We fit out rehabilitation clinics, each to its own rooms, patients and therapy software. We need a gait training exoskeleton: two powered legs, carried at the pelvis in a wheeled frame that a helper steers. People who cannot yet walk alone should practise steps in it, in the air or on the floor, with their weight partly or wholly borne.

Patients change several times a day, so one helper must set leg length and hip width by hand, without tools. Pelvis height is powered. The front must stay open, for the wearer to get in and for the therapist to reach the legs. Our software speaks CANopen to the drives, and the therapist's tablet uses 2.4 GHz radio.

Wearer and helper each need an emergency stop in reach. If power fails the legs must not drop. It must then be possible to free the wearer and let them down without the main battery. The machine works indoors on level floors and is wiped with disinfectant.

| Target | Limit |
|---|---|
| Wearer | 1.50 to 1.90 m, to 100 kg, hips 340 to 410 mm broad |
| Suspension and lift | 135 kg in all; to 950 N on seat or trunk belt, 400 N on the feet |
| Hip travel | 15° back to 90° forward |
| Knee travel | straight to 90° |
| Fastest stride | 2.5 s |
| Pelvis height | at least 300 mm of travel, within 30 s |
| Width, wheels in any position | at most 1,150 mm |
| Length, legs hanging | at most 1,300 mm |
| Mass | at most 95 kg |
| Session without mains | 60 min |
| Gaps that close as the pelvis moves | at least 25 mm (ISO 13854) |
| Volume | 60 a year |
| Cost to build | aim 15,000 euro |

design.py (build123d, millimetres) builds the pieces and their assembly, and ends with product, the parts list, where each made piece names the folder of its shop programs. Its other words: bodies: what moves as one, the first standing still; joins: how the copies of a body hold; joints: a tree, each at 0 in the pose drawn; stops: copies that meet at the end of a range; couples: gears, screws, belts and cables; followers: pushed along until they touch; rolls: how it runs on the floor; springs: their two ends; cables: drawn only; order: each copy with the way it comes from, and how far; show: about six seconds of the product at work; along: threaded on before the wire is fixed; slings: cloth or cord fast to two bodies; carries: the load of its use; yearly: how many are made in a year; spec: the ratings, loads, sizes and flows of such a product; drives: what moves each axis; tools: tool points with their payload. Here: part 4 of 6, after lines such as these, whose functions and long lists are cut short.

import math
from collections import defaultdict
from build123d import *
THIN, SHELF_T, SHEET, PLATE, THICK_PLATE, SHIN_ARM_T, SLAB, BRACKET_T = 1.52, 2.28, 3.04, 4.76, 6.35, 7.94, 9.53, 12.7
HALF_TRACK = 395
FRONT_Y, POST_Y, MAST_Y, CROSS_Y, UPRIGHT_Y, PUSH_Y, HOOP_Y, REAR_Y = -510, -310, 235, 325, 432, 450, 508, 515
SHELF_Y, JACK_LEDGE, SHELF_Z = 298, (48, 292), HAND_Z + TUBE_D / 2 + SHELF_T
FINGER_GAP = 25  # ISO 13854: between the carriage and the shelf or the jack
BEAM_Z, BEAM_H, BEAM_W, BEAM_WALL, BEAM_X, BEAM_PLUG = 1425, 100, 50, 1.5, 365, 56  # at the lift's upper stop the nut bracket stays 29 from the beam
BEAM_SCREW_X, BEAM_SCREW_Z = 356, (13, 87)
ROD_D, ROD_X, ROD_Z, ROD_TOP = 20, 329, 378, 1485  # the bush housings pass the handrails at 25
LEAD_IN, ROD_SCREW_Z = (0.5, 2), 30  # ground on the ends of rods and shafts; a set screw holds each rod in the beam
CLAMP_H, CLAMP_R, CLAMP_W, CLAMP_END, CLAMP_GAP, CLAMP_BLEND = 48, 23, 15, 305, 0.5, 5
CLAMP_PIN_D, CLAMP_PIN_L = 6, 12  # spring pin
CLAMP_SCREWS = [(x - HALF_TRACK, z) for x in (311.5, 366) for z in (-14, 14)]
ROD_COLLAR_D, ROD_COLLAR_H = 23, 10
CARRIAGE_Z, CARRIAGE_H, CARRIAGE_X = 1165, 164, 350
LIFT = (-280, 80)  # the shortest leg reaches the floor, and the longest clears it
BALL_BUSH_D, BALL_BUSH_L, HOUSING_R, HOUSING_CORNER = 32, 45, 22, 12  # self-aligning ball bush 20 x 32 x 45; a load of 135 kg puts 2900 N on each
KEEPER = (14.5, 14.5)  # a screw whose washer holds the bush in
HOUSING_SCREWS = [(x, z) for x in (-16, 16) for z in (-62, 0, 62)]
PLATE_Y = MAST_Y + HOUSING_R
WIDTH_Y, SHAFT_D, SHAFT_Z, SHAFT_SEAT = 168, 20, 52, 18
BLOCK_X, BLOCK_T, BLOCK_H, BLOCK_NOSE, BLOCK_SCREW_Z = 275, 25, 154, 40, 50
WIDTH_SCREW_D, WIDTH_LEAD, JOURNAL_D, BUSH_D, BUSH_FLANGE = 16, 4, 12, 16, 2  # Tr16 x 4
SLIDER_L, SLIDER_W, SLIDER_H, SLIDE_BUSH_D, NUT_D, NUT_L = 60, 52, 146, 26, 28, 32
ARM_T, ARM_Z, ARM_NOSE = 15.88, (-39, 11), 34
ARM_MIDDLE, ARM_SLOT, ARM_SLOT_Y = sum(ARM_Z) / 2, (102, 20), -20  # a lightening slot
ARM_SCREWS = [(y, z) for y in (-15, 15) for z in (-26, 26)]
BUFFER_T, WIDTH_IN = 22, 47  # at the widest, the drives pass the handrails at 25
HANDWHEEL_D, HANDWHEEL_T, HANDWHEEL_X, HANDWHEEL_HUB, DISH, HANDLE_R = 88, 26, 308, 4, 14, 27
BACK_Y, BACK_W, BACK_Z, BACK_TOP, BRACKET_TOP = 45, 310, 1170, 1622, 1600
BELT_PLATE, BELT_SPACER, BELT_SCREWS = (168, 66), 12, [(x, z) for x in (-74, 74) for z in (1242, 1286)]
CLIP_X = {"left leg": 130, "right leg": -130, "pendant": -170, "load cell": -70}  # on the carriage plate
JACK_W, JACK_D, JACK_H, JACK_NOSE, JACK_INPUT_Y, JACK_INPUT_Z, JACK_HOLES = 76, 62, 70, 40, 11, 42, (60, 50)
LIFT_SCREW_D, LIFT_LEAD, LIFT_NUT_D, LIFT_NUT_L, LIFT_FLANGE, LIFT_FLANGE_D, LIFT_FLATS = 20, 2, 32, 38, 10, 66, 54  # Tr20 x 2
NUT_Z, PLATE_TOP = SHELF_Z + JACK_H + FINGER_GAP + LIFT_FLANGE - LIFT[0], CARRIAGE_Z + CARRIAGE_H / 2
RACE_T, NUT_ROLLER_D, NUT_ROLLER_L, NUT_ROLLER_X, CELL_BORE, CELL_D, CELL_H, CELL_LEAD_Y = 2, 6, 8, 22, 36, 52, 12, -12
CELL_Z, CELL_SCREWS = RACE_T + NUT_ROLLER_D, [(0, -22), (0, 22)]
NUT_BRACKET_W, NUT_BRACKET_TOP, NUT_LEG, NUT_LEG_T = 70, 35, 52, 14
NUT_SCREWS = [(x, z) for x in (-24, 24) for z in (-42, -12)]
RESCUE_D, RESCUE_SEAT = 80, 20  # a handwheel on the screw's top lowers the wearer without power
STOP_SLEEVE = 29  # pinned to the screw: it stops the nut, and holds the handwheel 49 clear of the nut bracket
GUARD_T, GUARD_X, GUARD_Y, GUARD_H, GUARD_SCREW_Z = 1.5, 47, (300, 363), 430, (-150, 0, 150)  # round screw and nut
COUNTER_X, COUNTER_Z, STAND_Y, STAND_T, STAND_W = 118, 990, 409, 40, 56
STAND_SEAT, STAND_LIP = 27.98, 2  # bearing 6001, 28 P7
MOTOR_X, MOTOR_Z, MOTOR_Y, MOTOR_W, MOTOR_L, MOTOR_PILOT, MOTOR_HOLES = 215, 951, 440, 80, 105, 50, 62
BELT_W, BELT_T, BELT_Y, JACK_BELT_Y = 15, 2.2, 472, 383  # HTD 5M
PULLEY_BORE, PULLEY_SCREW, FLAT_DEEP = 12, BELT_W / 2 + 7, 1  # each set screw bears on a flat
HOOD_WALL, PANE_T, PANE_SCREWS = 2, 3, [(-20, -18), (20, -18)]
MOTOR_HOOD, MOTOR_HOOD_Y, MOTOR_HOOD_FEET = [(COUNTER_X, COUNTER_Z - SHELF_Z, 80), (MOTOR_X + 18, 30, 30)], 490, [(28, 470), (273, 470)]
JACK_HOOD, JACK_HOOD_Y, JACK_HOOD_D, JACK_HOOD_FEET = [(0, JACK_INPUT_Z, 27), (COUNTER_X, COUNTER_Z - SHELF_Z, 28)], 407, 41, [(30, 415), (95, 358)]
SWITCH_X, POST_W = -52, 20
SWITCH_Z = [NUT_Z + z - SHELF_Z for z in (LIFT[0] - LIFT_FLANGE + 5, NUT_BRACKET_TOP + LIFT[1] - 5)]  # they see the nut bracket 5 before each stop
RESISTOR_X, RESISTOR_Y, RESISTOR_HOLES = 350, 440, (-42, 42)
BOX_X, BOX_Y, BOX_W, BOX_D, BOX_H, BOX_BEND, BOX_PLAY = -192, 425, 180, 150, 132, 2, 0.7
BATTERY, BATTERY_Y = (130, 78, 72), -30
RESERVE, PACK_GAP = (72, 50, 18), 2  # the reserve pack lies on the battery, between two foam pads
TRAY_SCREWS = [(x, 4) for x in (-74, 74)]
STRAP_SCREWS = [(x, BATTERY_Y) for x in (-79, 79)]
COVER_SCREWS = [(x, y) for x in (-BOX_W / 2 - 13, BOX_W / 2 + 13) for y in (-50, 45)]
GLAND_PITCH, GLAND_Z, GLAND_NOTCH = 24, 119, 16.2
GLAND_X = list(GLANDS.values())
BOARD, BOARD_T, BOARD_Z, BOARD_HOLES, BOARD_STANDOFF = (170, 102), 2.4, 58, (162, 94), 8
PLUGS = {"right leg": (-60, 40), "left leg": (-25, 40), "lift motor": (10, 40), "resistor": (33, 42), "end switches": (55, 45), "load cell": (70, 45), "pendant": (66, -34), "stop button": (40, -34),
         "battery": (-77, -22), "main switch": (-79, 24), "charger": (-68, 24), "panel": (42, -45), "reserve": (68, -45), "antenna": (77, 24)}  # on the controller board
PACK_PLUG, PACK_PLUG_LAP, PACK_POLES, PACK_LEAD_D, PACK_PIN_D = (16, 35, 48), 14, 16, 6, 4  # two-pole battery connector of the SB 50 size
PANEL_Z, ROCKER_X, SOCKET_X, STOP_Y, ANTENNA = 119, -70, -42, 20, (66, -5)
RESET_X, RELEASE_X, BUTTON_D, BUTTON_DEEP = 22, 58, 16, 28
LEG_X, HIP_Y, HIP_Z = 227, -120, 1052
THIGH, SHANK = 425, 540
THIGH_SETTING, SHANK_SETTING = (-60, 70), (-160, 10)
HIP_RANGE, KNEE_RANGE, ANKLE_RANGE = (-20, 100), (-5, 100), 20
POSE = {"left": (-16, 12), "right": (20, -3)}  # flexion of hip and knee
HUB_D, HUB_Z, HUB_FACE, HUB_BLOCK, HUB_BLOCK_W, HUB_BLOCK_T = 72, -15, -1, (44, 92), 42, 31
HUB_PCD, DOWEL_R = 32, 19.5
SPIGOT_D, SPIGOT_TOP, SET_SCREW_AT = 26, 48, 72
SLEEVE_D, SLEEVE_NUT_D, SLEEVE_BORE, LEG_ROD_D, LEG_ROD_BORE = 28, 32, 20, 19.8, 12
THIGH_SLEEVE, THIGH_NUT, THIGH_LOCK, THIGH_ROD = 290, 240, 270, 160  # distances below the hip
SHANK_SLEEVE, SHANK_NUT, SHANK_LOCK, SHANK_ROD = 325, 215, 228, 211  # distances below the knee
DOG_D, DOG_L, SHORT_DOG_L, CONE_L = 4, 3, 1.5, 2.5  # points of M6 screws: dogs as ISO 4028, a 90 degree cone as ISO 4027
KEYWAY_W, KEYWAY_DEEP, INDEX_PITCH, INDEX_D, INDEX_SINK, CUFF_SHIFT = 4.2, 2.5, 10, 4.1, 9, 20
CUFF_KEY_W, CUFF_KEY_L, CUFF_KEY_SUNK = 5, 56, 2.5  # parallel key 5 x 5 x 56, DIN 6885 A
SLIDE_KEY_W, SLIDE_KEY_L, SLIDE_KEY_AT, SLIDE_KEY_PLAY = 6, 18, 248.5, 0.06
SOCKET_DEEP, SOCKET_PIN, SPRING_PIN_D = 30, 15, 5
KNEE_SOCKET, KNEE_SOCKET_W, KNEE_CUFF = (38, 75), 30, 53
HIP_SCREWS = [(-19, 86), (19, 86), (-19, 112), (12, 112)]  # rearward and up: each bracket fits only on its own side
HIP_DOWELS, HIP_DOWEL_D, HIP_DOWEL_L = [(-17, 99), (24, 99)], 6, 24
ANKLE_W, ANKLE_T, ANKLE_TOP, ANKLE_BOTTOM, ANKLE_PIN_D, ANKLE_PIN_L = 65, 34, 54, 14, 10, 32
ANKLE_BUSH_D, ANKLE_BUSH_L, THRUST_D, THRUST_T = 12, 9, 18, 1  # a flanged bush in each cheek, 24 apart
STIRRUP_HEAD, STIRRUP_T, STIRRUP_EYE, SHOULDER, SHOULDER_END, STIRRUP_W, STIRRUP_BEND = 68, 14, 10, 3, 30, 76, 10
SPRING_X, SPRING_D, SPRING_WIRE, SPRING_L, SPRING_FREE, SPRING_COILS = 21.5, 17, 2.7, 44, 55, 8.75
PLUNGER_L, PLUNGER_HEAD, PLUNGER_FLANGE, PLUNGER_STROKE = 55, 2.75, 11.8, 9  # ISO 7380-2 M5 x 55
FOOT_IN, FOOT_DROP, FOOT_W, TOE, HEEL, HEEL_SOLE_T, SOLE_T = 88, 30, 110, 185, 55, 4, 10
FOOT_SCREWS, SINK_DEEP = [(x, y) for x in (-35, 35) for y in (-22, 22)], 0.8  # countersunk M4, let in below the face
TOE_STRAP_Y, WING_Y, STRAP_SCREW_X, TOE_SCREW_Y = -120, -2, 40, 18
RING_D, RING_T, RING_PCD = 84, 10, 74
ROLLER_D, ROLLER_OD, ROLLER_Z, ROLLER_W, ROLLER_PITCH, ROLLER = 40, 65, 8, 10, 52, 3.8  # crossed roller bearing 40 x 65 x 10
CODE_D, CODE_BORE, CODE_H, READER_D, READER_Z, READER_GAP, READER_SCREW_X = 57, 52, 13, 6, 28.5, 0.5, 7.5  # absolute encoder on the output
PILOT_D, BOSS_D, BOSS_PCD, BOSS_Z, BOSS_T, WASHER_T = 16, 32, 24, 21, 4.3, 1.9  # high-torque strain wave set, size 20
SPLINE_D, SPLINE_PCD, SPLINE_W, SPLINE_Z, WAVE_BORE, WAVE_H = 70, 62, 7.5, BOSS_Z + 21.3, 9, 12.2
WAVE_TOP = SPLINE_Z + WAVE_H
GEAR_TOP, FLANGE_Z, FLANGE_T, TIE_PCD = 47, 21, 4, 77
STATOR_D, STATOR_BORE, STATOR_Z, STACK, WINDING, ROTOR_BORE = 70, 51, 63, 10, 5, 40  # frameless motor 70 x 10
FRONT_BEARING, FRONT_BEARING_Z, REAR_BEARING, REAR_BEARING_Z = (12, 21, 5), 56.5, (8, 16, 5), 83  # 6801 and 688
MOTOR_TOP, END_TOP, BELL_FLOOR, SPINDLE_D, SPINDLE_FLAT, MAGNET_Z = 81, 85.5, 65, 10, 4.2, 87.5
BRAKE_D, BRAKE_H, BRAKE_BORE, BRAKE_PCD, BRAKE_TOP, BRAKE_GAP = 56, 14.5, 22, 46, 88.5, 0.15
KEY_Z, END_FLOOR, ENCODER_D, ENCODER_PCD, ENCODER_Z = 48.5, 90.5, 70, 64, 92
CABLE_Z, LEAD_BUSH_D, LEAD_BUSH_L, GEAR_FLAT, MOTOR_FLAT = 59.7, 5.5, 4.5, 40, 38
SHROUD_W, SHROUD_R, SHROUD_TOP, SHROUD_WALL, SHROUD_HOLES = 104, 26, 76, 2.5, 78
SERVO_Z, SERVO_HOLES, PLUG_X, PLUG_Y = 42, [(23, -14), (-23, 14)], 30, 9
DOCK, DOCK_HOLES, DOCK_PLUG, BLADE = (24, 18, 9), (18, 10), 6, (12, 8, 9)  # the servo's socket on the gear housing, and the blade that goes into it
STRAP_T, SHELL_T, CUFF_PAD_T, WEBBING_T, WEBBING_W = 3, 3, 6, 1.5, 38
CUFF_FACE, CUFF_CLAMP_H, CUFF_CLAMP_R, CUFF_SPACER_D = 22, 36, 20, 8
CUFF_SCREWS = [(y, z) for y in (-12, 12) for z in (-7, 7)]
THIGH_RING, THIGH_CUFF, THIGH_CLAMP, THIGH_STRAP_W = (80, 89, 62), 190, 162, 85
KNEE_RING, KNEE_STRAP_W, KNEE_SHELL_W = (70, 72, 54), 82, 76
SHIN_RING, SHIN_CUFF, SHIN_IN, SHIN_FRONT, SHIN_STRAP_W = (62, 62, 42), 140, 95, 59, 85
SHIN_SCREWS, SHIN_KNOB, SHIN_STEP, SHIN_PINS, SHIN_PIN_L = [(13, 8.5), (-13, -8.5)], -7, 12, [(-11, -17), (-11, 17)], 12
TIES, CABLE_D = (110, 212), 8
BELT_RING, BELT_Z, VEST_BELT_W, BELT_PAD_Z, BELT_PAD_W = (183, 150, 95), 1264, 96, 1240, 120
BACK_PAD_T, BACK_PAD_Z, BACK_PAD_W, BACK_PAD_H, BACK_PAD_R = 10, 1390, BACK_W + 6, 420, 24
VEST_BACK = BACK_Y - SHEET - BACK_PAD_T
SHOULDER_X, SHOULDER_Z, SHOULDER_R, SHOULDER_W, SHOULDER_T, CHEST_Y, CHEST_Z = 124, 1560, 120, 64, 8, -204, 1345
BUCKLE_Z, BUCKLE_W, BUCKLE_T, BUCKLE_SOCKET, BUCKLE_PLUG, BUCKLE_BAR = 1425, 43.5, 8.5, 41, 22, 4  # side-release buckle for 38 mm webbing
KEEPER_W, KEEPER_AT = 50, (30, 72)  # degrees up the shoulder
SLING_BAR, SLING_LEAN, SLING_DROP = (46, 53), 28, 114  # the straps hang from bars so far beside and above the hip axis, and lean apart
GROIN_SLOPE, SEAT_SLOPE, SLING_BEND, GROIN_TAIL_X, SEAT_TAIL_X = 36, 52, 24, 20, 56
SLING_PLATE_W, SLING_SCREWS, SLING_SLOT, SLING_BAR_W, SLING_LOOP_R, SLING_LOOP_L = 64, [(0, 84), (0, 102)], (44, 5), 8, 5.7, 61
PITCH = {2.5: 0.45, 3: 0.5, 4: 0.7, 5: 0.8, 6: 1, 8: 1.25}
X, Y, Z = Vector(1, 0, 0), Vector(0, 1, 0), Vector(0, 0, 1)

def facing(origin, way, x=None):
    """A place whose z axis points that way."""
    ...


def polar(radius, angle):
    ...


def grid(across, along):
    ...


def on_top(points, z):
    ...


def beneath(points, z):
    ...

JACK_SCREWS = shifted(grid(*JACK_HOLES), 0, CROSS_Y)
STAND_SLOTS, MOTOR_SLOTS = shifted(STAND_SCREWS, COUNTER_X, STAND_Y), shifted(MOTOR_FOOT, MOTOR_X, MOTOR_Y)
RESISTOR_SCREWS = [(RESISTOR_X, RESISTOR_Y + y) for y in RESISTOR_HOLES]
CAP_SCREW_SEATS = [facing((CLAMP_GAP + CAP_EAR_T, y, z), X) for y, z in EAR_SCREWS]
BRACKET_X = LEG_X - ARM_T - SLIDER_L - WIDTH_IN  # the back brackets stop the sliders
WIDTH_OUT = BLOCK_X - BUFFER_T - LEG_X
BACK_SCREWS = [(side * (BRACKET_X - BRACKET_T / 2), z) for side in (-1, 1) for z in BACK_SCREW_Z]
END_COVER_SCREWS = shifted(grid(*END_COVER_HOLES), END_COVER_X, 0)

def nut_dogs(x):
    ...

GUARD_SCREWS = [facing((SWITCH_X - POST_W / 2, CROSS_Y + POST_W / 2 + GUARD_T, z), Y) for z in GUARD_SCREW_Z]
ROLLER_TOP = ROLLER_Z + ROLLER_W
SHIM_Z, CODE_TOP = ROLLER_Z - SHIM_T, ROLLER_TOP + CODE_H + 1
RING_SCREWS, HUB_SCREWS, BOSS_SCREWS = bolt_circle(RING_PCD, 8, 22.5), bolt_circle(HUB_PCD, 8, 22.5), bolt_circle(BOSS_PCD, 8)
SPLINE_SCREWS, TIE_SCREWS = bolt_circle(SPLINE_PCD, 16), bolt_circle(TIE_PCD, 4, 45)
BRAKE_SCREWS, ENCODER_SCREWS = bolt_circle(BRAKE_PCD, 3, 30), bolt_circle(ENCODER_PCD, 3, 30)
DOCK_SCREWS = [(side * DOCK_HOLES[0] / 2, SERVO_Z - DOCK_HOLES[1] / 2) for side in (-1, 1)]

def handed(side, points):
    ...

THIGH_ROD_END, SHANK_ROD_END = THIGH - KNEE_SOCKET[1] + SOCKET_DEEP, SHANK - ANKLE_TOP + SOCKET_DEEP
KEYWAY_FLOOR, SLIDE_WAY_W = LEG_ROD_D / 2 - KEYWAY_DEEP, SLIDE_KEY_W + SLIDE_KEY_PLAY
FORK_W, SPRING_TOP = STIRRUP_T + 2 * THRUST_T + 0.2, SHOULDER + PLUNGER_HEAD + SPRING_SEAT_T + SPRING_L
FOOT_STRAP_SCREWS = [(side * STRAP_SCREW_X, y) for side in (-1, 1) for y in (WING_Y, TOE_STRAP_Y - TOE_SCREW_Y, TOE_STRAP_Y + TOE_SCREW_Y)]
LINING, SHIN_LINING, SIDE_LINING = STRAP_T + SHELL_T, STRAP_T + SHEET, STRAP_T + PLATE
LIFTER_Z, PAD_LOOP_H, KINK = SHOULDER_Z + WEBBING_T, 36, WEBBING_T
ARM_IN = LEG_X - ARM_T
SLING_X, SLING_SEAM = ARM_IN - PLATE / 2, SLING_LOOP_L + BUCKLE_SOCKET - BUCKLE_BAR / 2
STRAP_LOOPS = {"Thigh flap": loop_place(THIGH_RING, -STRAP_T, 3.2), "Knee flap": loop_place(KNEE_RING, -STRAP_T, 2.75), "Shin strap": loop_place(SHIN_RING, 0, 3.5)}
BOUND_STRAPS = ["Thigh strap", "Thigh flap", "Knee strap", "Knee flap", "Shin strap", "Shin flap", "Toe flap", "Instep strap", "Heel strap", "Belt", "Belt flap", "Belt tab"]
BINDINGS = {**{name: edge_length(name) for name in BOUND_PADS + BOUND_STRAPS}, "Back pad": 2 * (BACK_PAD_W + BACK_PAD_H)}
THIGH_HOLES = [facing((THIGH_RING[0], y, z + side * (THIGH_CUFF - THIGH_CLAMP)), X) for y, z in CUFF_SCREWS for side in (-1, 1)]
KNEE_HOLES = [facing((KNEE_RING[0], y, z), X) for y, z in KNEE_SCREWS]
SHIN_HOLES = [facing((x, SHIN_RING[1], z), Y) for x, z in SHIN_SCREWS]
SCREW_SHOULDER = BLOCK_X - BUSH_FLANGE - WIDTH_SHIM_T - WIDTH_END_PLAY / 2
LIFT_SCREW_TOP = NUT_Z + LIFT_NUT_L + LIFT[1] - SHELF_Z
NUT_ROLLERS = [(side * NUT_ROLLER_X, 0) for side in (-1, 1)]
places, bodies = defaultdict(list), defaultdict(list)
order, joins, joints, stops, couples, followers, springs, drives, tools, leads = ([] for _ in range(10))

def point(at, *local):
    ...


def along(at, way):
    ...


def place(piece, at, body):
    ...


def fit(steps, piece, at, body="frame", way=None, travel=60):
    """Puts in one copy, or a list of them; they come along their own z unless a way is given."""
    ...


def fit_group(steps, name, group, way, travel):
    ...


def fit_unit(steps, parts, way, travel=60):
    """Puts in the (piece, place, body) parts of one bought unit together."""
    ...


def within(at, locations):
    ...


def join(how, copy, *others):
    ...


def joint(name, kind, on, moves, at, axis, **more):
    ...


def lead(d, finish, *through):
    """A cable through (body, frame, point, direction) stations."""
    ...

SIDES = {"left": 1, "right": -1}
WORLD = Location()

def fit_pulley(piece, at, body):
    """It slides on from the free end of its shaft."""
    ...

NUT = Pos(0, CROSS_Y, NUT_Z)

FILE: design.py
def lay_lift():
    """Motor, belt 20 to 90, countershaft, belt 24 to 24, and a bevel gear jack with a self-locking screw."""
    jack, under = Pos(0, CROSS_Y, SHELF_Z), SHELF_Z - SHELF_T
    jack_input = facing((0, CROSS_Y + JACK_INPUT_Y, SHELF_Z + JACK_INPUT_Z), Y, -X)
    housing, screw, shaft, nut, safety = fit_unit(order, [("Jack housing", jack, "frame"), ("Lift screw", jack, "lift screw"), ("Jack input shaft", jack_input, "jack input"), ("Lift nut", NUT, "carriage"),
                                                          ("Safety nut", NUT * Pos(0, 0, -LIFT_FLANGE - FINGER_GAP), "carriage")], Z)
    fit(order, "Cap screw M6x14", beneath(JACK_SCREWS, under))
    counter, stand = facing((COUNTER_X, STAND_Y, COUNTER_Z), Y, -X), []
    fit(stand, "Bearing stand", counter)
    for z in (STAND_LIP, STAND_T - 8):
        at = counter * Pos(0, 0, z)
        inner, outer = fit_unit(stand, [("Bearing 6001 inner ring", at, "countershaft"), ("Bearing 6001 outer ring", at, "frame")], Y)
        join("press", outer, "Bearing stand-1")
        if z == STAND_LIP:
            fit(stand, "Countershaft", counter, "countershaft", travel=130)
    fit_group(order, "countershaft", stand, Z, 60)
    fit(order, "Large washer M6", beneath(STAND_SLOTS, under))
    fit(order, "Cap screw M6x14", beneath(STAND_SLOTS, under - 1.6))
    motor, mount = facing((MOTOR_X, MOTOR_Y, MOTOR_Z), Y, -X), []
    join("press", fit(mount, "Motor bracket", facing((MOTOR_X, MOTOR_Y, SHELF_Z), X, Y)), *fit(mount, "Clinch nut M5", on_top(MOTOR_SLOTS, SHELF_Z + SHEET)))
    case, rotor = fit_unit(mount, [("Lift motor", motor, "frame"), ("Lift motor shaft", motor, "lift motor")], -Y)
    fit(mount, "Cap screw M5x12", within(motor, on_top(grid(MOTOR_HOLES, MOTOR_HOLES), SHEET)), travel=14)
    fit_group(order, "lift motor", mount, Z, 60)
    fit(order, "Large washer M5", beneath(MOTOR_SLOTS, under))
    fit(order, "Cap screw M5x10", beneath(MOTOR_SLOTS, under - 1))
    pane = facing((0, STAND_Y + STAND_T + PANE_T, SHELF_Z), -Y, X)
    fit(order, "Belt pane", pane, way=Y)
    fit(order, "Button screw M4x10", within(counter, on_top(PANE_SCREWS, STAND_T + PANE_T)))
    jack_axis, counter_axis, motor_axis = (0, SHELF_Z + JACK_INPUT_Z), (COUNTER_X, COUNTER_Z), (MOTOR_X, MOTOR_Z)
    pulleys = [fit_pulley(piece, facing((x, y, z), hub, X if hub == -Y else -X), body) for piece, (x, z), y, hub, body in (
        ("Pulley 24 teeth", jack_axis, JACK_BELT_Y, -Y, "jack input"), ("Plain pulley 24 teeth", counter_axis, JACK_BELT_Y, -Y, "countershaft"),
        ("Pulley 90 teeth", counter_axis, BELT_Y, Y, "countershaft"), ("Pulley 20 teeth", motor_axis, BELT_Y, Y, "lift motor"))]
    belts = [place(piece, facing((a[0], y, a[1]), Y, (b[0] - a[0], 0, b[1] - a[1])), "frame") for piece, a, b, y in (("Jack belt", jack_axis, counter_axis, JACK_BELT_Y), ("Motor belt", counter_axis, motor_axis, BELT_Y))]
    order.extend({"put": [belt], "in_place": "wound"} for belt in belts)  # the jack belt slides on over the plain pulley; stand and motor slide to tighten them
    for piece, y, way, feet in (("Motor belt hood", MOTOR_HOOD_Y, Y, MOTOR_HOOD_FEET), ("Jack belt hood", JACK_HOOD_Y, Z, JACK_HOOD_FEET)):
        fit(order, piece, facing((0, y, SHELF_Z), -Y, X), way=way, travel=120)
        fit(order, "Button screw M4x6", on_top(feet, SHELF_Z + HOOD_WALL), travel=12)
    fit(order, "Proximity switch", [facing((SWITCH_X, CROSS_Y, SHELF_Z + z), X) for z in SWITCH_Z], travel=27)
    fit(order, "Thin nut M8x1", [facing((SWITCH_X - POST_W, CROSS_Y, SHELF_Z + z), -X) for z in SWITCH_Z], travel=12)
    fit(order, "Brake resistor", Pos(RESISTOR_X, RESISTOR_Y, SHELF_Z))
    fit(order, "Button screw M4x6", on_top(RESISTOR_SCREWS, SHELF_Z + 2))
    joint("lift", "slide", "frame", "carriage", (0, MAST_Y, CARRIAGE_Z), Z, range=LIFT)
    joint("lift screw", "hinge", "frame", "lift screw", jack.position, Z)
    for name, at in (("jack input", jack_input), ("countershaft", counter), ("lift motor", motor)):
        joint(name, "hinge", "frame", name, at.position, Y)
    couples.extend([{"follows": "lift screw", "drive": "lift", "ratio": -360 / LIFT_LEAD, "between": [screw, nut], "unit": True},
                    {"follows": "jack input", "drive": "lift screw", "ratio": 1, "between": [shaft, screw], "unit": True},
                    {"follows": "countershaft", "drive": "jack input", "between": [pulleys[1], pulleys[0]], "belt": belts[0]},
                    {"follows": "lift motor", "drive": "countershaft", "between": [pulleys[3], pulleys[2]], "belt": belts[1]}])
    stops.extend([{"joint": "lift", "at": LIFT[0], "between": [safety, housing]}, {"joint": "lift", "at": LIFT[1], "between": [nut, screw]}])
    # 1.2 N m x 4.5 x 0.85 on a lead of 2 at 20% gives 2900 N, and 135 kg with the carriage asks 1700; 2000 rpm gives 15 mm/s.
    # The thread rises 1.9 degrees, so it locks itself down to a friction of 0.035.
    drives.append({"joint": "lift", "by": [case, rotor], "rated": 2400, "peak": 4000, "speed": 15, "brake": False})


BOX = Pos(BOX_X, BOX_Y, SHELF_Z)
BOARD_AT = BOX * facing((0, BOX_D / 2 - THIN - BOARD_STANDOFF, BOARD_Z), -Y, X)
PACK_REACH = 2 * PACK_PLUG[2] - PACK_PLUG_LAP

def lay_control_box():
    tray, wall = [], BOX_D / 2
    fit(tray, "Tray", BOX * facing((0, 0, 0), X, Y))
    posts = within(BOX, [facing((x, wall - THIN, BOARD_Z + z), -Y) for x, z in grid(*BOARD_HOLES)])
    fit(tray, "Standoff M3x8", posts, travel=20)
    fit(tray, "Button screw M3x5", within(BOX, [facing((x, wall, BOARD_Z + z), Y) for x, z in grid(*BOARD_HOLES)]))
    pack_socket, board = BOARD_AT * Pos(*PLUGS["battery"], BOARD_T), []
    join("solder", fit(board, "Controller board", BOARD_AT), fit(board, "Battery socket", pack_socket))
    fit_group(tray, "controller board", board, -Y, 20)
    fit(tray, "Button screw M3x6", within(BOARD_AT, on_top(grid(*BOARD_HOLES), BOARD_T)), travel=40)
    fit(tray, "Cable gland", within(BOX, [facing((x, -wall, GLAND_Z), -Y) for x in GLAND_X]), way=Z)
    fit(tray, "Gland nut", within(BOX, [facing((x, THIN - wall, GLAND_Z), Y) for x in GLAND_X]), travel=20)
    join("snap", fit(tray, "Main switch", BOX * facing((ROCKER_X, wall, PANEL_Z), Y, X)), "Tray-1")
    fit(tray, "Charge socket", BOX * facing((SOCKET_X, wall, PANEL_Z), Y))
    fit(tray, "Thin nut M8x1", BOX * facing((SOCKET_X, wall - THIN, PANEL_Z), -Y), travel=20)
    for piece, x in (("Reset button", RESET_X), ("Release switch", RELEASE_X)):
        fit(tray, piece, BOX * facing((x, wall, PANEL_Z), Y, X))
        fit(tray, "Switch nut", BOX * facing((x, wall - THIN, PANEL_Z), -Y), travel=30)
    fit_group(order, "control box", tray, Z, 60)
    fit(order, "Battery", BOX * Pos(0, BATTERY_Y, THIN), way=-X, travel=170)
    fit(order, "Button screw M4x6", within(BOX, on_top(TRAY_SCREWS, THIN)), travel=BOX_H + 10)
    stack = BOX * Pos(0, BATTERY_Y, THIN + BATTERY[2])  # the pads are adhesive on both faces: the packs lift out by their strap
    join("glue", fit(order, "Battery pad", stack, travel=15), "Battery-1", fit(order, "Reserve pack", stack * Pos(0, 0, PACK_GAP)))
    pad = fit(order, "Battery pad", stack * Pos(0, 0, PACK_GAP + RESERVE[2]), travel=15)
    join("glue", pad, "Reserve pack-1", fit(order, "Battery strap", BOX * facing((0, BATTERY_Y, THIN), -Y, X), way=Z, travel=160))
    fit(order, "Button screw M4x8", within(BOX, on_top(STRAP_SCREWS, 2 * THIN)), travel=12)
    fit(order, "Battery plug", pack_socket * facing((0, 0, PACK_REACH), -Z, -X), way=-Y, travel=20)  # its contacts spring over the socket's
    cover, top = [], BOX_H + BOX_PLAY + THIN
    fit(cover, "Cover", BOX * facing((0, 0, 0), -Y, X))
    fit(cover, "Stop button", BOX * Pos(0, STOP_Y, top))
    fit(cover, "Stop button nut", BOX * facing((0, STOP_Y, top - THIN), -Z))
    fit(cover, "Antenna", BOX * Pos(*ANTENNA, top))
    fit(cover, "Thin nut M8x1", BOX * facing((*ANTENNA, top - THIN), -Z))
    fit_group(order, "cover", cover, Z, 160)
    fit(order, "Button screw M4x6", within(BOX, on_top(COVER_SCREWS, THIN)), travel=12)


PELVIS = Pos(0, WIDTH_Y, CARRIAGE_Z)


def across(x, way=X):
    """A place on the width screw, with its x rearward."""
    return PELVIS * facing((x, 0, 0), way, Y)


def lay_carriage(masts):
    steps, width, rear = [], [], PLATE_Y + SLAB
    screw = fit(width, "Width screw", across(0), "width screw")
    joint("width", "hinge", "carriage", "width screw", PELVIS.position, X, range=[-WIDTH_IN * 360 / WIDTH_LEAD, WIDTH_OUT * 360 / WIDTH_LEAD])
    brackets = []
    for name, side in SIDES.items():
        brackets.append(fit(width, "Back bracket", across(side * (BRACKET_X - BRACKET_T / 2) - BRACKET_T / 2), "carriage", side * X, 260))
    shafts = fit(width, "Width shaft", [across(0) * Pos(0, z) for z in (-SHAFT_Z, SHAFT_Z)], "carriage", X, 420)
    for name, side in SIDES.items():
        hip, out, slider = f"{name} hip", side * X, []
        at = across(side * (LEG_X - ARM_T), -out)
        block = fit(slider, "Slider", at, hip)
        for z, way in ((0, out), (SLIDER_L / 2, -out)):
            join("press", block, *fit(slider, "Slide bush", within(at, on_top([(0, -SHAFT_Z), (0, SHAFT_Z)], z)), hip, way))
        nut = fit(slider, "Width nut", at, hip, out)
        fit(slider, "Set screw M6x12", at * facing((-SLIDER_W / 2, 0, NUT_L / 2), -X), hip)
        arm = fit(slider, "Hip arm", across(side * (LEG_X - ARM_T / 2) - ARM_T / 2), hip, out)
        join("press", arm, *fit(slider, "Hip dowel", [facing((side * ARM_IN, HIP_Y + y, HIP_Z + z), out) for y, z in HIP_DOWELS], hip))
        fit(slider, "Cap screw M8x30", within(at, beneath(ARM_SCREWS, -ARM_T)), hip)
        fit_group(width, f"{name} slider", slider, out, 200)
        fit(width, "Width shim", across(side * SCREW_SHOULDER, out), "width screw")
        at, end = across(side * BLOCK_X, out), []
        block = fit(end, "End block", at, "carriage")
        join("press", block, fit(end, "Flanged bush", at, "carriage", -out))
        buffers = fit(end, "Buffer", within(at, beneath([(0, -SHAFT_Z), (0, SHAFT_Z)], 0)), "carriage")
        join("glue", block, *buffers)
        fit(end, "End cover", at * Pos(0, 0, BLOCK_T), "carriage")
        fit(end, "Button screw M4x10", within(at, on_top(END_COVER_SCREWS, BLOCK_T + SHEET)), "carriage")
        fit_group(width, f"{name} end block", end, out, 70)
        joint(f"{name} width", "slide", "carriage", hip, PELVIS.position, out, range=[-WIDTH_IN, WIDTH_OUT])
        couples.append({"follows": f"{name} width", "drive": "width", "ratio": WIDTH_LEAD / 360, "between": [nut, screw], "unit": True})
        stops.extend([{"joint": f"{name} width", "at": -WIDTH_IN, "between": [bodies[hip][0], brackets[side < 0]]}, {"joint": f"{name} width", "at": WIDTH_OUT, "between": [f"Hip arm-{1 + (side < 0)}", buffers[0]]}])
    plate = fit(steps, "Carriage plate", facing((0, rear, CARRIAGE_Z), -Y, X), "carriage")
    for side in SIDES.values():
        at, housing = Pos(side * ROD_X, MAST_Y, CARRIAGE_Z), []
        fit(housing, "Bush housing", at, "carriage")
        for way in (Z, -Z):
            fit(housing, "Ball bush", at * facing(way * (CARRIAGE_H / 2 - BALL_BUSH_L), way), "carriage")
            keeper = at * facing(Vector(*KEEPER) + way * (CARRIAGE_H / 2), way)
            fit(housing, "Large washer M4", keeper, "carriage")
            fit(housing, "Button screw M4x8", keeper * Pos(0, 0, 1), "carriage")
        fit_group(steps, f"bush housing {side}", housing, -Y, 30)
        fit(steps, "Cap screw M5x16", [facing((side * ROD_X + x, rear, CARRIAGE_Z + z), Y) for x, z in HOUSING_SCREWS], "carriage")
    fit_group(steps, "width unit", width, -Y, 60)
    fit(steps, "Cap screw M6x20", [facing((side * x, rear, CARRIAGE_Z + z), Y) for side in (-1, 1) for x in (BLOCK_X + BLOCK_T / 2, BRACKET_X - BRACKET_T / 2) for z in (-BLOCK_SCREW_Z, 0, BLOCK_SCREW_Z)], "carriage")
    for side in SIDES.values():
        at = PELVIS * facing((side * HANDWHEEL_X, 0, 0), side * X, -side * Z)
        fit(steps, "Handwheel", at, "width screw", travel=20)
        fit(steps, "Set screw M6x12", at * facing((0, FLAT_DEEP - JOURNAL_D / 2 - 12, 6), -Y), "width screw")
        if side > 0:
            fit(steps, "Crank handle", at * Pos(HANDLE_R, 0, HANDWHEEL_T - DISH), "width screw", travel=14)
    for x in CLIP_X.values():
        clip = facing((x, PLATE_Y + SLAB / 2, PLATE_TOP), Z, math.copysign(1, x) * X)
        fit(steps, "Cable clip", clip, "carriage")
        fit(steps, "Button screw M4x8", clip * Pos(0, 0, 1.5), "carriage")
    cell = []
    fit(cell, "Nut bracket", NUT, "carriage")
    fit(cell, "Load cell", NUT * Pos(0, 0, CELL_Z), "carriage", -Z)
    fit(cell, "Cap screw M4x20", within(NUT, on_top(CELL_SCREWS, NUT_BRACKET_TOP)), "carriage")
    fit_group(steps, "nut bracket", cell, Z, 70)
    fit(steps, "Countersunk screw M6x20", [facing((x, rear, PLATE_TOP + z), Y) for x, z in NUT_SCREWS], "carriage", travel=30)
    rods = fit(steps, "Guide rod", [Pos(side * ROD_X, MAST_Y, ROD_Z) for side in SIDES.values()], travel=900)
    for side, rod in zip(SIDES.values(), rods):
        join("glue", rod, fit(steps, "Rod collar", Pos(side * ROD_X, MAST_Y, BEAM_Z - ROD_COLLAR_H), travel=80))
    beam = []
    fit(beam, "Head beam", Pos(0, MAST_Y, BEAM_Z))
    for side in SIDES.values():
        fit(beam, "Beam end", facing((side * HALF_TRACK, MAST_Y, BEAM_Z), Z, side * X), way=side * X)
        fit(beam, "Button screw M5x12", facing((side * BEAM_SCREW_X, MAST_Y - BEAM_W / 2, BEAM_Z + BEAM_SCREW_Z[0]), -Y))
        fit(beam, "Button screw M5x12", [facing((side * BEAM_SCREW_X, MAST_Y + BEAM_W / 2, BEAM_Z + z), Y) for z in BEAM_SCREW_Z])
    fit_group(steps, "head beam", beam, Z, 80)
    fit(steps, "Set screw M6x12", [facing((side * ROD_X, MAST_Y + ROD_D / 2 + 12, BEAM_Z + ROD_SCREW_Z), Y) for side in SIDES.values()])
    fit_group(order, "carriage", steps, Z, 1200)
    fit(order, "Cap screw M8x35", [Pos(side * HALF_TRACK, MAST_Y, BEAM_Z + BEAM_H - 9) for side in SIDES.values()])
    for side, mast, rod in zip(SIDES.values(), masts, rods):
        at = facing((side * HALF_TRACK, MAST_Y, ROD_Z + CLAMP_H / 2), side * Z, side * X)
        for piece, way in (("Rear rod clamp", Y), ("Front rod clamp", -Y)):
            join("clamp", fit(order, piece, at, way=way, travel=30), rod)
        fit(order, "Cap screw M5x30", within(at, [facing((x, -CLAMP_W, z), -Y) for x, z in CLAMP_SCREWS]))
        cap = fit(order, "Clamp cap", at, way=side * X, travel=30)
        join("clamp", cap, mast)
        fit(order, "Cap screw M4x14", within(at, CAP_SCREW_SEATS))
        join("press", fit(order, "Clamp pin", at * facing((CLAMP_R + 1 - CLAMP_PIN_L, 0, 0), X), travel=20), mast, cap)
        join("press", rod, fit(order, "Rod plug", facing((side * ROD_X, MAST_Y, ROD_Z), -Z), travel=20))


def lay_nut_seat():
    """What lies on the lift nut when the carriage is lowered onto it."""
    race = fit(order, "Nut washer", NUT, "carriage", travel=190)
    join("rests", race, "Lift nut-1")
    join("glue", race, fit(order, "Roller cage", NUT * Pos(0, 0, RACE_T), "carriage", travel=190))
    fit(order, "Nut roller", within(NUT, [facing((x - NUT_ROLLER_L / 2, y, CELL_Z - NUT_ROLLER_D / 2), X) for x, y in NUT_ROLLERS]), "carriage", Z, 160)


def lay_screw_guard():
    for at in within(NUT, nut_dogs(NUT_BRACKET_W / 2 - 0.5)):
        fit(order, "Dog screw M6x10", at, "carriage", travel=12)
    guard = Pos(0, 0, SHELF_Z + JACK_H + GUARD_H / 2)
    fit(order, "Screw guard", guard, travel=GUARD_H + 60)
    fit(order, "Tapping screw 3.5x13", within(guard, GUARD_SCREWS), travel=16)
    top = Pos(0, CROSS_Y, SHELF_Z + LIFT_SCREW_TOP + STOP_SLEEVE)
    fit(order, "Rescue wheel", top, "lift screw")
    fit(order, "Set screw M5x6", top * facing((0, PULLEY_BORE / 2 - FLAT_DEEP + 6, RESCUE_SEAT / 2), Y), "lift screw", travel=20)


def lay_drive(name, at, side, bracket, fixed, moving, axis):
    """Builds a joint drive on the upper link's ring, and gives its steps. at: the upper link's frame; moving: the lower link's body and frame."""
    (output, lower), out, rotor, steps = moving, Vector(along(at, Z)), f"{name} rotor", []
    fit(steps, "Gear housing", at, fixed)
    carrier = []
    join("glue", fit(carrier, "Clamp ring", lower, output), fit(carrier, "Code ring", lower * Pos(0, 0, ROLLER_TOP + 0.3), output))
    fit_group(steps, f"{name} code ring", carrier, -out, 40)
    roller = at * Pos(0, 0, ROLLER_Z)
    fit_unit(steps, [("Output bearing outer ring", roller, fixed), ("Output bearing inner ring", roller, output)], -out)
    ring = []
    link = fit(ring, bracket if side > 0 else f"Right {bracket.lower()}", at, fixed)
    join("press", link, fit(ring, "Lip seal", at, fixed, -out))
    fit(ring, "Outer shim", at * Pos(0, 0, SHIM_Z), fixed)
    fit_group(steps, f"{name} ring", ring, -out, 40)
    fit(steps, "Cap screw M3x12", within(at, beneath(RING_SCREWS, 3.2)), fixed)
    flange = []
    join("press", fit(flange, "Output flange", lower, output), fit(flange, "Dowel", lower * facing((0, -DOWEL_R, HUB_FACE + 4), -Z), output))  # m6 in H7, and shut in by the hub
    fit(flange, "Inner shim", at * Pos(0, 0, SHIM_Z), output)
    fit_group(steps, f"{name} flange", flange, -out, 60)
    cup = fit_unit(steps, [("Circular spline", at * Pos(0, 0, SPLINE_Z), fixed), ("Flexspline", lower * Pos(0, 0, SPLINE_Z), output)], out)[1]
    fit(steps, "Cap screw M3x14", within(at, on_top(SPLINE_SCREWS, SPLINE_Z + SPLINE_W)), fixed)
    fit(steps, "Flexspline washer", lower * Pos(0, 0, BOSS_Z + BOSS_T), output)
    fit(steps, "Cap screw M5x16", within(lower, on_top(BOSS_SCREWS, BOSS_Z + BOSS_T + WASHER_T)), output)
    motor, shaft_steps = [], []
    housing = fit(motor, "Motor housing", at, fixed)
    join("glue", housing, fit(motor, "Lead bush", at * facing((0, STATOR_D / 2 - 1, CABLE_Z), Y), fixed, travel=20))
    front, rear, brake = (at * Pos(0, 0, z) for z in (FRONT_BEARING_Z, REAR_BEARING_Z, BRAKE_TOP))
    join("glue", housing, fit_unit(motor, [("Bearing 6801 outer ring", front, fixed), ("Bearing 6801 inner ring", front, rotor)], out)[0])
    stator = fit(motor, "Stator", at * Pos(0, 0, STATOR_Z), fixed)
    join("glue", stator, housing)
    shaft = fit(shaft_steps, "Rotor shaft", at, rotor)
    magnets = fit(shaft_steps, "Rotor", at * Pos(0, 0, STATOR_Z), rotor)
    join("glue", shaft, magnets, fit(shaft_steps, "Encoder magnet", at * Pos(0, 0, MAGNET_Z), rotor))
    fit_group(motor, f"{name} rotor", shaft_steps, out, 60)
    fit(motor, "Rotor spacer", at * Pos(0, 0, WAVE_TOP), rotor, -out)
    fit(motor, "Key", at * facing((0, WAVE_BORE / 2 - 1.8, KEY_Z), Y, Z), rotor, travel=5)
    wave = fit(motor, "Wave generator", at * Pos(0, 0, SPLINE_Z), rotor, -out)
    fit(motor, "Shaft end washer", at * facing((0, 0, SPLINE_Z), -Z), rotor)
    fit(motor, "Cap screw M3x8", at * facing((0, 0, SPLINE_Z - 1.5), -Z), rotor)
    join("glue", shaft, fit_unit(motor, [("Brake body", brake, fixed), ("Brake disc", brake, rotor)], out)[1])
    fit_unit(motor, [("Bearing 688 outer ring", rear, fixed), ("Bearing 688 inner ring", rear, rotor)], out)
    fit(motor, "End plate", at, fixed)
    fit(motor, "Cap screw M2.5x6", within(at, on_top(BRAKE_SCREWS, END_FLOOR)), fixed)
    fit_group(steps, f"{name} motor", motor, out, 60)
    fit(steps, "Cap screw M3x45", within(at, on_top(TIE_SCREWS, END_TOP)), fixed)
    fit(steps, "Encoder board", at * facing((0, 0, ENCODER_Z + 1.6), -Z, -X), fixed, out)
    fit(steps, "Button screw M2.5x6", within(at, on_top(ENCODER_SCREWS, ENCODER_Z + 1.6)), fixed)
    # All four leads are plugged into the socket while it lies open; the servo goes into it last, through the shroud
    dock, servo = (at * facing((0, y, SERVO_Z), Y, side * X) for y in (GEAR_FLAT, SHROUD_W / 2))
    fit(steps, "Read head", at * facing((0, GEAR_FLAT, READER_Z), Y, X), fixed, travel=30)
    fit(steps, "Servo socket", dock, fixed, travel=30)
    fit(steps, "Cap screw M2.5x6", within(at, [facing((x, GEAR_FLAT + 2, z), Y) for x, z in [*DOCK_SCREWS, (READER_SCREW_X, READER_Z)]]), fixed, travel=30)
    fit(steps, "Cap", at * Rot(0, 0, 90 + side * 75), fixed)
    fit(steps, "Shroud", at, fixed, travel=90)
    fit(steps, "Tapping screw 3.5x13", within(at, beneath(grid(SHROUD_HOLES, SHROUD_HOLES), FLANGE_Z)), fixed, travel=16)
    fit(steps, "Servo drive", servo, fixed, travel=20)
    fit(steps, "Tapping screw 2.9x9.5", within(servo, on_top([(x, -z) for x, z in SERVO_HOLES], 3)), fixed, travel=20)
    joint(rotor, "hinge", fixed, rotor, at.position, axis)
    couples.append({"follows": rotor, "drive": name, "ratio": -100, "between": [wave, cup], "unit": True})
    # 0.75 N m x 100 at 70% gives the gear's 52 N m, and 1.53 of the motor's 2.1 N m its 107, at 29 A; 3000 rpm under load. A 2.5 s stride asks 150 degrees a second.
    # Without power the brake holds 1.2 N m x 100. The code ring gives the joint's angle at any time, so no joint is ever run onto its stops.
    drives.append({"joint": name, "by": [stator, magnets], "rated": 52, "peak": 107, "speed": 180, "brake": True})

    def to_socket(d, finish, end, z, *through):
        """end: the socket's end that takes the plug."""
        plug = (end * side * (DOCK[0] / 2 + DOCK_PLUG), GEAR_FLAT + DOCK[2] / 2, SERVO_Z + z)
        lead(d, finish, *[(fixed, at, p, way) for p, way in (*through, (plug, -end * side * X))])

    to_socket(3.6, "black rubber", 1, 0, ((0, 33, CABLE_Z), Y), ((0, 37, CABLE_Z), Y), ((side * 12, 47, CABLE_Z + 2), (side, 0, 0.15)), ((side * 30, 44, 53), -Z))
    to_socket(2.5, "grey plastic", -1, 0, ((2.8, 24, END_FLOOR), Y), ((2.8, 30.5, END_FLOOR), Y), ((2.8, 40, 81), -Z), ((2.8, 40, 74), -Z), ((-side * 12, 41, 63), (-side, 0, -0.3)), ((-side * 29, 43, 51), -Z))
    to_socket(1.6, "red plastic", -1, 6, ((-2, BRAKE_D / 2, 84), Y), ((-2, 33, 84), Y), ((-2, 40, 77), -Z), ((-side * 12, 44, 62), (-side, 0, -0.5)), ((-side * 24, 44.5, 54), -Z))
    to_socket(1.8, "grey plastic", -1, -6, ((0, GEAR_FLAT + 2, READER_Z), Y), ((-side * 7, 48, READER_Z - 0.5), -side * X), ((-side * 25, 44, 30), (0, -0.5, 1)))
    return steps, link


def lay_link(name, at, body, sleeve_piece, lock_way, key_way, clamp_at, side):
    """Hub, sleeve and cuff clamp, screwed to a drive's output. Gives the sleeve's frame, the clamp's frame and the sleeve."""
    out, steps = Vector(along(at, Z)), []
    tube = at * facing((0, 0, 0), -Y, lock_way)
    clamp = at * facing((0, -clamp_at, 0), -side * Y, Z)
    sleeve_copy = fit(steps, sleeve_piece, tube, body)
    if sleeve_piece == "Thigh sleeve":
        for way in (Y, -Y):
            join("press", sleeve_copy, fit(steps, "Slide key", tube * facing(way * (KEYWAY_FLOOR + 0.2) + Z * SLIDE_KEY_AT, way, Z), body, travel=10))
        join("glue", sleeve_copy, fit(steps, "Key collar", tube, body, along(at, Y), 220))
    join("press", sleeve_copy, fit(steps, "Cuff key", at * facing(key_way * (SLEEVE_D / 2 - CUFF_KEY_SUNK) - Y * clamp_at, key_way, Y), body, travel=10))
    fit(steps, "Cuff clamp", clamp, body, along(at, Y), 140)
    join("glue", fit(steps, "Link hub", at, body, along(at, Y)), sleeve_copy)
    for way in (X, -X):
        fit(steps, "Dog screw M6x8", at * facing(way * (SPIGOT_D / 2 - 0.025 + 8 - SHORT_DOG_L) - Y * SET_SCREW_AT, way), body)
    hub = f"Link hub-{len(places['Link hub'])}"
    fit_group(order, f"{name} link", steps, -out, 30)
    fit(order, "Cap screw M5x16", within(at, beneath(HUB_SCREWS, HUB_Z + 5.2)), body, travel=25)
    join("glue", hub, fit(order, "Hub cover", at * facing((0, 0, HUB_Z), -Z), body, travel=20))  # on adhesive tape: it peels off to reach the screws
    return tube, clamp, sleeve_copy


def fit_lock(name, tube, lock, upper, lower, rod, setting):
    """The stop screw, which stays in with thread locker, and the wing screw that sets a link's length in steps of 10."""
    tip, release = (LEG_ROD_D - INDEX_SINK + 6) / 2 - CONE_L, f"{name} lock"
    stop = fit(order, "Dog screw M6x10", tube * facing((KEYWAY_DEEP - LEG_ROD_D / 2 - 0.2 - 10, 0, lock), -X), upper, travel=12)
    screw = fit(order, "Wing screw", tube * facing((tip + 12, 0, lock), X, Z), release, travel=20)
    joint(release, "screw", upper, release, point(tube, 0, 0, lock), along(tube, X), pitch=PITCH[6], range=[0, 8 * 360], comes_out=True)
    joint(name, "slide", upper, lower, point(tube, 0, 0, lock), along(tube, Z), range=setting, holds_by=[screw, rod], after={"lift": LIFT[1], release: 4 * 360})
    stops.extend({"joint": name, "at": end, "between": [rod, stop]} for end in setting)


def wrap(piece, at, body, how="wound", steps=order):
    """A soft piece that is laid round what is there."""
    copy = place(piece, at, body)
    steps.append({"put": [copy], "in_place": how})
    return copy


def screw_cuff(steps, at, body, holes, lining, screw):
    """Screws that clamp a shell onto the spacers in its strap's holes."""
    inside = [at * hole * facing((0, 0, -lining), -Z) for hole in holes]
    fit(steps, "Washer M4", inside, body, travel=8)
    fit(steps, screw, [seat * Pos(0, 0, 0.8) for seat in inside], body, travel=16)


def fit_loop(at, body, cloth):
    """The wire loop through which a strap is drawn tight."""
    join("tie", f"{cloth}-{len(places[cloth])}", fit(order, "Strap loop", at * STRAP_LOOPS[cloth], body, travel=6))  # the strap's turns round its bars are left out


def lay_side_cuff(name, at, body, holes):
    """A strap and a shell screwed to a link, with the shell's pad and the closing flap."""
    strap = wrap(f"{name} strap", at, body)
    fit(order, "Cuff spacer", [at * hole * facing((0, 0, 0), -Z) for hole in holes], body, travel=8)
    shell = fit(order, f"{name} shell" if name == "Knee" else f"{name} side shell", at, body, along(at, -X), 8)
    screw_cuff(order, at, body, holes, SIDE_LINING, "Button screw M4x16")
    join("glue", shell, wrap(f"{name} side pad", at, body))
    join("sew", strap, wrap(f"{name} flap", at, body))
    return strap


def lay_foot(name, at, side):
    """at: the ankle pin in the shank's frame. Gives the steps, with the stirrup first."""
    foot, steps = f"{name} foot", []
    stirrup_at = at * facing((0, 0, 0), -X, Z)
    sole = at * facing((0, -FOOT_DROP, -FOOT_IN), Y, side * Z)
    stirrup = fit(steps, "Stirrup", stirrup_at, foot)
    plate = fit(steps, "Foot plate", sole * Pos(0, 0, -PLATE), foot)
    fit(steps, "Countersunk screw M4x10", within(sole, beneath(FOOT_SCREWS, SINK_DEEP - PLATE - THICK_PLATE)), foot)
    join("glue", stirrup, fit(steps, "Heel sole", sole * Pos(0, 0, -PLATE - THICK_PLATE - HEEL_SOLE_T), foot, along(sole, -Z)))
    join("glue", plate, fit(steps, "Fore sole", sole * Pos(0, 0, -PLATE - SOLE_T), foot, along(sole, -Z)))
    toes = fit(steps, "Toe strap", [sole * facing((0, TOE_STRAP_Y, 0), -way * Y, way * X) for way in (1, -1)], foot, along(sole, Z))  # two halves, which the flap draws together
    wings = fit(steps, "Ankle wing", [sole * facing((0, WING_Y, 0), -way * Y, way * X) for way in (1, -1)], foot, along(sole, Z))
    join("glue", plate, *toes, *wings)
    fit(steps, "Button screw M4x6", within(sole, on_top(FOOT_STRAP_SCREWS, STRAP_T - 1)), foot, travel=8)  # the heads sink into the straps
    join("sew", fit(steps, "Toe flap", sole * facing((0, TOE_STRAP_Y + 16, 0), -Y, X), foot, along(sole, Z), 80), *toes)
    join("sew", fit(steps, "Heel strap", sole * Pos(0, 0, 58), foot, along(sole, Y), 100), *wings)
    join("sew", fit(steps, "Instep strap", sole * Pos(0, 4, 48) * Rot(32, 0, 0) * facing((0, 0, 0), -Y, X), foot, along(sole, Z), 120), *wings)
    return steps, stirrup

def lay_leg(name, side):
    hip_angle, knee_angle = POSE[name]
    hip, thigh, knee, shin, ankle, foot = (f"{name} {part}" for part in ("hip", "thigh", "lower thigh", "shank", "lower shank", "foot"))
    out, rear = side * X, side * X  # in a link's frame, x points rearward on the left and forward on the right
    hip_at = facing((side * LEG_X, HIP_Y, HIP_Z), out, side * Y)
    thigh_at = hip_at * Rot(0, 0, -side * hip_angle)
    knee_at = thigh_at * Pos(0, -THIGH)
    shank_at = knee_at * Rot(0, 0, side * knee_angle)
    ankle_at = shank_at * Pos(0, -SHANK)

    steps, _ = lay_drive(hip, hip_at, side, "Hip bracket", hip, (thigh, thigh_at), -X)
    fit_group(order, f"{hip} drive", steps, out, 30)
    fit(order, "Cap screw M6x25", within(hip_at, on_top(handed(side, HIP_SCREWS), RING_T)), hip)
    joint(hip, "hinge", hip, thigh, hip_at.position, -X, range=[a - hip_angle for a in HIP_RANGE])
    thigh_tube, thigh_clamp, thigh_sleeve = lay_link(thigh, thigh_at, thigh, "Thigh sleeve", rear, rear, THIGH_CLAMP, side)
    fit(order, "Wing screw", thigh_clamp * facing((SLEEVE_D / 2 - CONE_L + 12, 0, 0), X, Y), thigh, travel=20)

    steps, bracket = lay_drive(f"{name} knee", knee_at, side, "Knee bracket", knee, (shin, shank_at), X)
    rod = fit(steps, "Thigh rod", thigh_tube, knee, along(knee_at, Y))
    join("press", fit(steps, "Spring pin", knee_at * facing((-14, THIGH - THIGH_ROD_END + SOCKET_PIN, 0), X), knee), rod, bracket)
    fit_group(order, f"{name} knee drive", steps, along(knee_at, -Y), 130)
    fit_lock(f"{thigh} length", thigh_tube, THIGH_LOCK, thigh, knee, rod, THIGH_SETTING)
    joint(f"{name} knee", "hinge", knee, shin, knee_at.position, X, range=[a - knee_angle for a in KNEE_RANGE])
    shank_tube, shin_clamp, _ = lay_link(shin, shank_at, shin, "Shank sleeve", Z, -Z, SHIN_CUFF, side)
    fit(order, "Star knob", shin_clamp * facing((SLEEVE_D / 2 - CONE_L + 20, 0, 0), X), shin, travel=20)

    steps = []
    block = fit(steps, "Ankle block", ankle_at, ankle)
    rod = fit(steps, "Shank rod", shank_tube, ankle, along(ankle_at, Y))
    join("press", fit(steps, "Spring pin", ankle_at * Pos(0, SHANK - SHANK_ROD_END + SOCKET_PIN, -14), ankle), rod, block)
    for way in (Z, -Z):  # each bush goes up into the fork, and is pressed outward
        bush = place("Ankle bush", ankle_at * facing(way * (FORK_W / 2), way), ankle)
        steps.append({"put": [bush], "path": [along(ankle_at, -way * ANKLE_BUSH_L), along(ankle_at, -Y * 30)]})
        join("press", block, bush)
    foot_steps, stirrup = lay_foot(name, ankle_at, side)
    for end, x in (("heel", side * SPRING_X), ("toe", -side * SPRING_X)):  # the nuts set where the foot rests
        body, seat = f"{name} {end} plunger", (x, SHOULDER + PLUNGER_HEAD, 0)
        spring = fit(steps, "Ankle spring", ankle_at * facing((x, SPRING_TOP, 0), -Y), body)
        fit(steps, "Spring seat", ankle_at * facing(seat, Y), body, along(ankle_at, -Y))
        plunger = fit(steps, "Plunger", ankle_at * facing(seat, -Y), body, travel=80)
        nut = fit(steps, "Lock nut M5", ankle_at * facing((x, ANKLE_TOP, 0), Y, Z), body, travel=15)
        joint(body, "slide", ankle, body, point(ankle_at, *seat), along(ankle_at, Y), range=[0, PLUNGER_STROKE])
        stops.append({"joint": body, "at": 0, "between": [nut, block]})
        followers.append({"joint": body, "between": [plunger, stirrup], "toward": -1})
        springs.append({"copy": spring, "from": [ankle, point(ankle_at, x, SPRING_TOP, 0)], "to": [body, point(ankle_at, x, SPRING_TOP - SPRING_L, 0)]})
    fit_group(steps, foot, foot_steps, along(ankle_at, -Y), 40)
    join("press", stirrup, fit(steps, "Ankle pin", ankle_at * Pos(0, 0, -ANKLE_PIN_L / 2), foot))
    fit_group(order, ankle, steps, along(ankle_at, -Y), 120)
    fit_lock(f"{shin} length", shank_tube, SHANK_LOCK, shin, ankle, rod, SHANK_SETTING)
    joint(f"{name} ankle", "hinge", ankle, foot, ankle_at.position, -X, range=[-ANKLE_RANGE, ANKLE_RANGE], holds_by="load")  # the wearer's foot turns it, and the plungers turn it back
    stops.extend({"joint": f"{name} ankle", "at": end, "between": [stirrup, block]} for end in (-ANKLE_RANGE, ANKLE_RANGE))
    # The 16 kg leg of a 100 kg wearer loads the hip as 6 kg at the foot do; it hangs in the cuffs
    tools.append({"on": f"Foot plate-{1 + (side < 0)}", "at": point(ankle_at, 0, -FOOT_DROP, -FOOT_IN), "payload_kg": 6})

    def cuff(at, below, inward, forward=0):
        return at * facing((-side * forward, -below, -inward), -side * Y, Z)

    at = cuff(thigh_at, THIGH_CUFF, CUFF_FACE + THIGH_RING[0])
    strap = lay_side_cuff("Thigh", at, thigh, [hole for hole in THIGH_HOLES if side * hole.position.Z < 0])
    shell = fit(order, "Thigh front shell", at, thigh, along(at, -Y), 8)
    join("sew", shell, strap)
    join("glue", shell, wrap("Thigh front pad", at, thigh))
    fit_loop(at, thigh, "Thigh flap")
    at = cuff(knee_at, -KNEE_CUFF, CUFF_FACE + KNEE_RING[0])
    join("glue", lay_side_cuff("Knee", at, knee, KNEE_HOLES), wrap("Knee inner pad", at, knee))
    fit_loop(at, knee, "Knee flap")

    steps, at = [], cuff(shank_at, SHIN_CUFF, SHIN_IN, SHIN_FRONT - SHIN_RING[1])
    front = shin_clamp * facing((-SHIN_IN, SHIN_FRONT, 0), Y, X)
    arm_steps = []
    arm = fit(arm_steps, "Shin arm", shin_clamp, shin)
    join("press", arm, *fit(arm_steps, "Shin pin", within(front, on_top(SHIN_PINS, THICK_PLATE + SHIN_ARM_T - SHIN_PIN_L)), shin))
    fit_group(order, f"{shin} arm", arm_steps, -out, 10)
    fit(order, "Button screw M4x16", within(shin_clamp, [facing((-CUFF_FACE - SHIN_ARM_T, y, z), -X) for y, z in CUFF_SCREWS]), shin, travel=20)
    fit(steps, "Shin plate", front, shin)
    strap = fit(steps, "Shin strap", at, shin, along(at, -Y))
    fit(steps, "Cuff spacer", [at * hole * facing((0, 0, 0), -Z) for hole in SHIN_HOLES], shin, travel=8)
    shell = fit(steps, "Shin shell", at, shin, along(at, Z), 160)
    screw_cuff(steps, at, shin, SHIN_HOLES, SHIN_LINING, "Button screw M4x12")
    fit_group(order, f"{shin} cuff", steps, along(at, -Y), 6)
    fit(order, "Knurled knob", front * Pos(SHIN_KNOB, 0, THICK_PLATE + SHIN_ARM_T), shin, travel=20)
    join("glue", shell, wrap("Shin pad", at * Pos(0, 0, side * 24), shin))
    join("sew", strap, wrap("Shin flap", at, shin))
    fit_loop(at, shin, "Shin strap")
    for below in TIES:
        join("tie", wrap("Cable tie", thigh_tube * Pos(0, 0, below), thigh), thigh_sleeve)

    plug, behind, past = SHROUD_W / 2 + PLUG_Y, SLEEVE_D / 2 + CABLE_D / 2 + 1, CUFF_CLAMP_R + CABLE_D / 2 + 1.5
    lead(CABLE_D, "black rubber", *to_carriage(f"{name} leg"), ("carriage", WORLD, (side * 190, 165, PLATE_TOP + 10), (side, -1, 0)), (hip, hip_at, (side * 226, 150, 20), (-side * 0.2, -1, 0.1)),
         (hip, hip_at, (side * 150, 56, 28), (-side, 0, 0.1)), (hip, hip_at, (side * PLUG_X, plug, SERVO_Z - 6), -rear))
    # The two loops give the hip its 120 degrees and the thigh its 70 more; the cable slides in the ties
    lead(CABLE_D, "black rubber", (hip, hip_at, (side * PLUG_X, plug, SERVO_Z + 6), rear), (hip, hip_at, (side * 125, 12, 50), (0, -1, -0.1)), (thigh, thigh_at, (side * 52, -68, 24), (-side, -0.6, -0.5)),
         (thigh, thigh_at, (side * 27, -88, 9), (-side * 0.6, -1, -0.6)), (thigh, thigh_at, (side * behind, -TIES[0], 0), -Y), (thigh, thigh_at, (side * past, -THIGH_CLAMP + 22, 0), -Y), (thigh, thigh_at, (side * past, -THIGH_CLAMP - 20, 0), -Y),
         (thigh, thigh_at, (side * behind, -TIES[1], 0), -Y), (thigh, thigh_at, (side * 42, -246, 20), (side, -0.8, 0.6)), (knee, knee_at, (side * 92, 104, 14), -Y), (knee, knee_at, (side * PLUG_X, plug, SERVO_Z - 6), -rear))


def lay_vest():
    front = BACK_Y - SHEET
    plate = fit(order, "Back plate", facing((0, BACK_Y, BACK_Z), -Y, X), "carriage")
    fit(order, "Button screw M5x12", [facing((x, front, z), -Y) for x, z in BACK_SCREWS], "carriage")
    pad = fit(order, "Back pad", facing((0, front, BACK_PAD_Z), -Y, X), "carriage")
    join("glue", plate, pad)
    ring = facing((0, VEST_BACK - BELT_RING[1], BELT_Z), -Z, X)
    belt = wrap("Belt", ring, "carriage")
    fit(order, "Belt spacer", [facing((x, front, z), -Y) for x, z in BELT_SCREWS], "carriage", travel=20)
    fit(order, "Belt plate", facing((0, front - BELT_SPACER, BELT_Z), -Y, X), "carriage", travel=20)
    fit(order, "Button screw M5x25", [facing((x, front - BELT_SPACER - THIN, z), -Y) for x, z in BELT_SCREWS], "carriage", travel=30)
    fit(order, "Lock nut M5", [facing((x, BACK_Y, z), Y) for x, z in BELT_SCREWS], "carriage", travel=15)
    belt_pad, tab = wrap("Belt pad", ring * Pos(0, 0, BELT_Z - BELT_PAD_Z), "carriage"), wrap("Belt tab", ring, "carriage")
    join("glue", belt_pad, belt, wrap("Pad loop", ring * Pos(0, 0, (VEST_BELT_W + PAD_LOOP_H) / 2), "carriage"))
    join("sew", belt, tab, wrap("Belt flap", ring * Rot(0, 180, 0), "carriage"))
    join("sew", tab, wrap("Belt loop", facing((-52, VEST_BACK - 2 * BELT_RING[1] - STRAP_T, BELT_Z - 18), -Y, X), "carriage"))
    for name, side in SIDES.items():
        at = facing((side * SHOULDER_X, 0, 0), X, Y)
        shoulder, buckle = wrap("Shoulder pad", at, "carriage"), facing((side * SHOULDER_X, CHEST_Y, BUCKLE_Z), -Y, Z)
        socket, plug = fit_unit(order, [("Buckle", buckle, "carriage"), ("Buckle plug", buckle, "carriage")], -Y)
        join("tie", wrap("Shoulder webbing", at, "carriage", "threaded"), plug)
        tab = wrap("Buckle tab", at, "carriage", "threaded")
        join("sew", tab, socket)
        join("glue", shoulder, pad)
        join("sew", wrap(f"{name.capitalize()} side webbing", Pos(0, 0, CHEST_Z), "carriage"), tab, belt)
        for angle in KEEPER_AT:  # the strap slides through them
            way = Vector(0, *polar(1, 180 - angle))
            middle = Vector(side * SHOULDER_X, CHEST_Y + SHOULDER_R, SHOULDER_Z - SHOULDER_R) + way * SHOULDER_R
            join("glue", wrap("Keeper", facing(middle, X.cross(way), X), "carriage"), shoulder)


def lay_sling():
    """The loops and their buckles are sewn to each plate on the bench, and so are the two straps to the sling."""
    planes = [facing((0, HIP_Y + end * SLING_BAR[0], HIP_Z + SLING_BAR[1]), -Y, X) * Rot(end * SLING_LEAN, 0, 0) for end in (-1, 1)]
    for name, side in SIDES.items():
        hip, steps, plugs = f"{name} hip", [], []
        at = facing((side * ARM_IN, HIP_Y, HIP_Z), -side * X, -side * Y)
        plate = fit(steps, "Sling plate", at, hip)
        for plane, slope in zip(planes, (GROIN_SLOPE, SEAT_SLOPE)):
            bar = plane * Rot(0, 90 - side * 90, 0) * Pos(SLING_X, 0) * Rot(0, 0, slope + 180)
            buckle = bar * facing((SLING_SEAM, -BUCKLE_BAR, 0), Y, X)
            loop = wrap("Sling loop", bar * Rot(0, 0, -SEAT_SLOPE - 180), hip, "threaded", steps)
            socket, plug = fit_unit(steps, [("Sling buckle", buckle, hip), ("Sling buckle plug", buckle, hip)], along(bar, X))
            join("tie", loop, plate, socket)
            plugs.append(plug)
        fit_group(order, f"{name} sling plate", steps, -side * X, 20)
        fit(order, "Countersunk screw M6x20", within(at, on_top(SLING_SCREWS, PLATE)), hip, travel=22)
        join("glue", plate, fit(order, "Hip pad", at * Pos(0, CARRIAGE_Z - HIP_Z + ARM_MIDDLE, PLATE), hip, travel=20))
    straps = [wrap(piece, plane, hip, "threaded") for piece, plane in zip(("Groin strap", "Seat strap"), planes)]
    for strap, plug in zip(straps, plugs):
        join("tie", strap, plug)
    join("sew", wrap("Seat sling", facing((0, HIP_Y, HIP_Z), X, Y), hip), *straps)


def lay_bindings():
    for piece in BINDINGS:
        for k, at in enumerate(places[piece], 1):
            body = next(body for body, copies in bodies.items() if f"{piece}-{k}" in copies)
            tape = wrap(f"{piece} binding", at, body)
            if piece in BOUND_STRAPS:  # a pad lies captive in its tape
                join("sew", tape, f"{piece}-{k}")
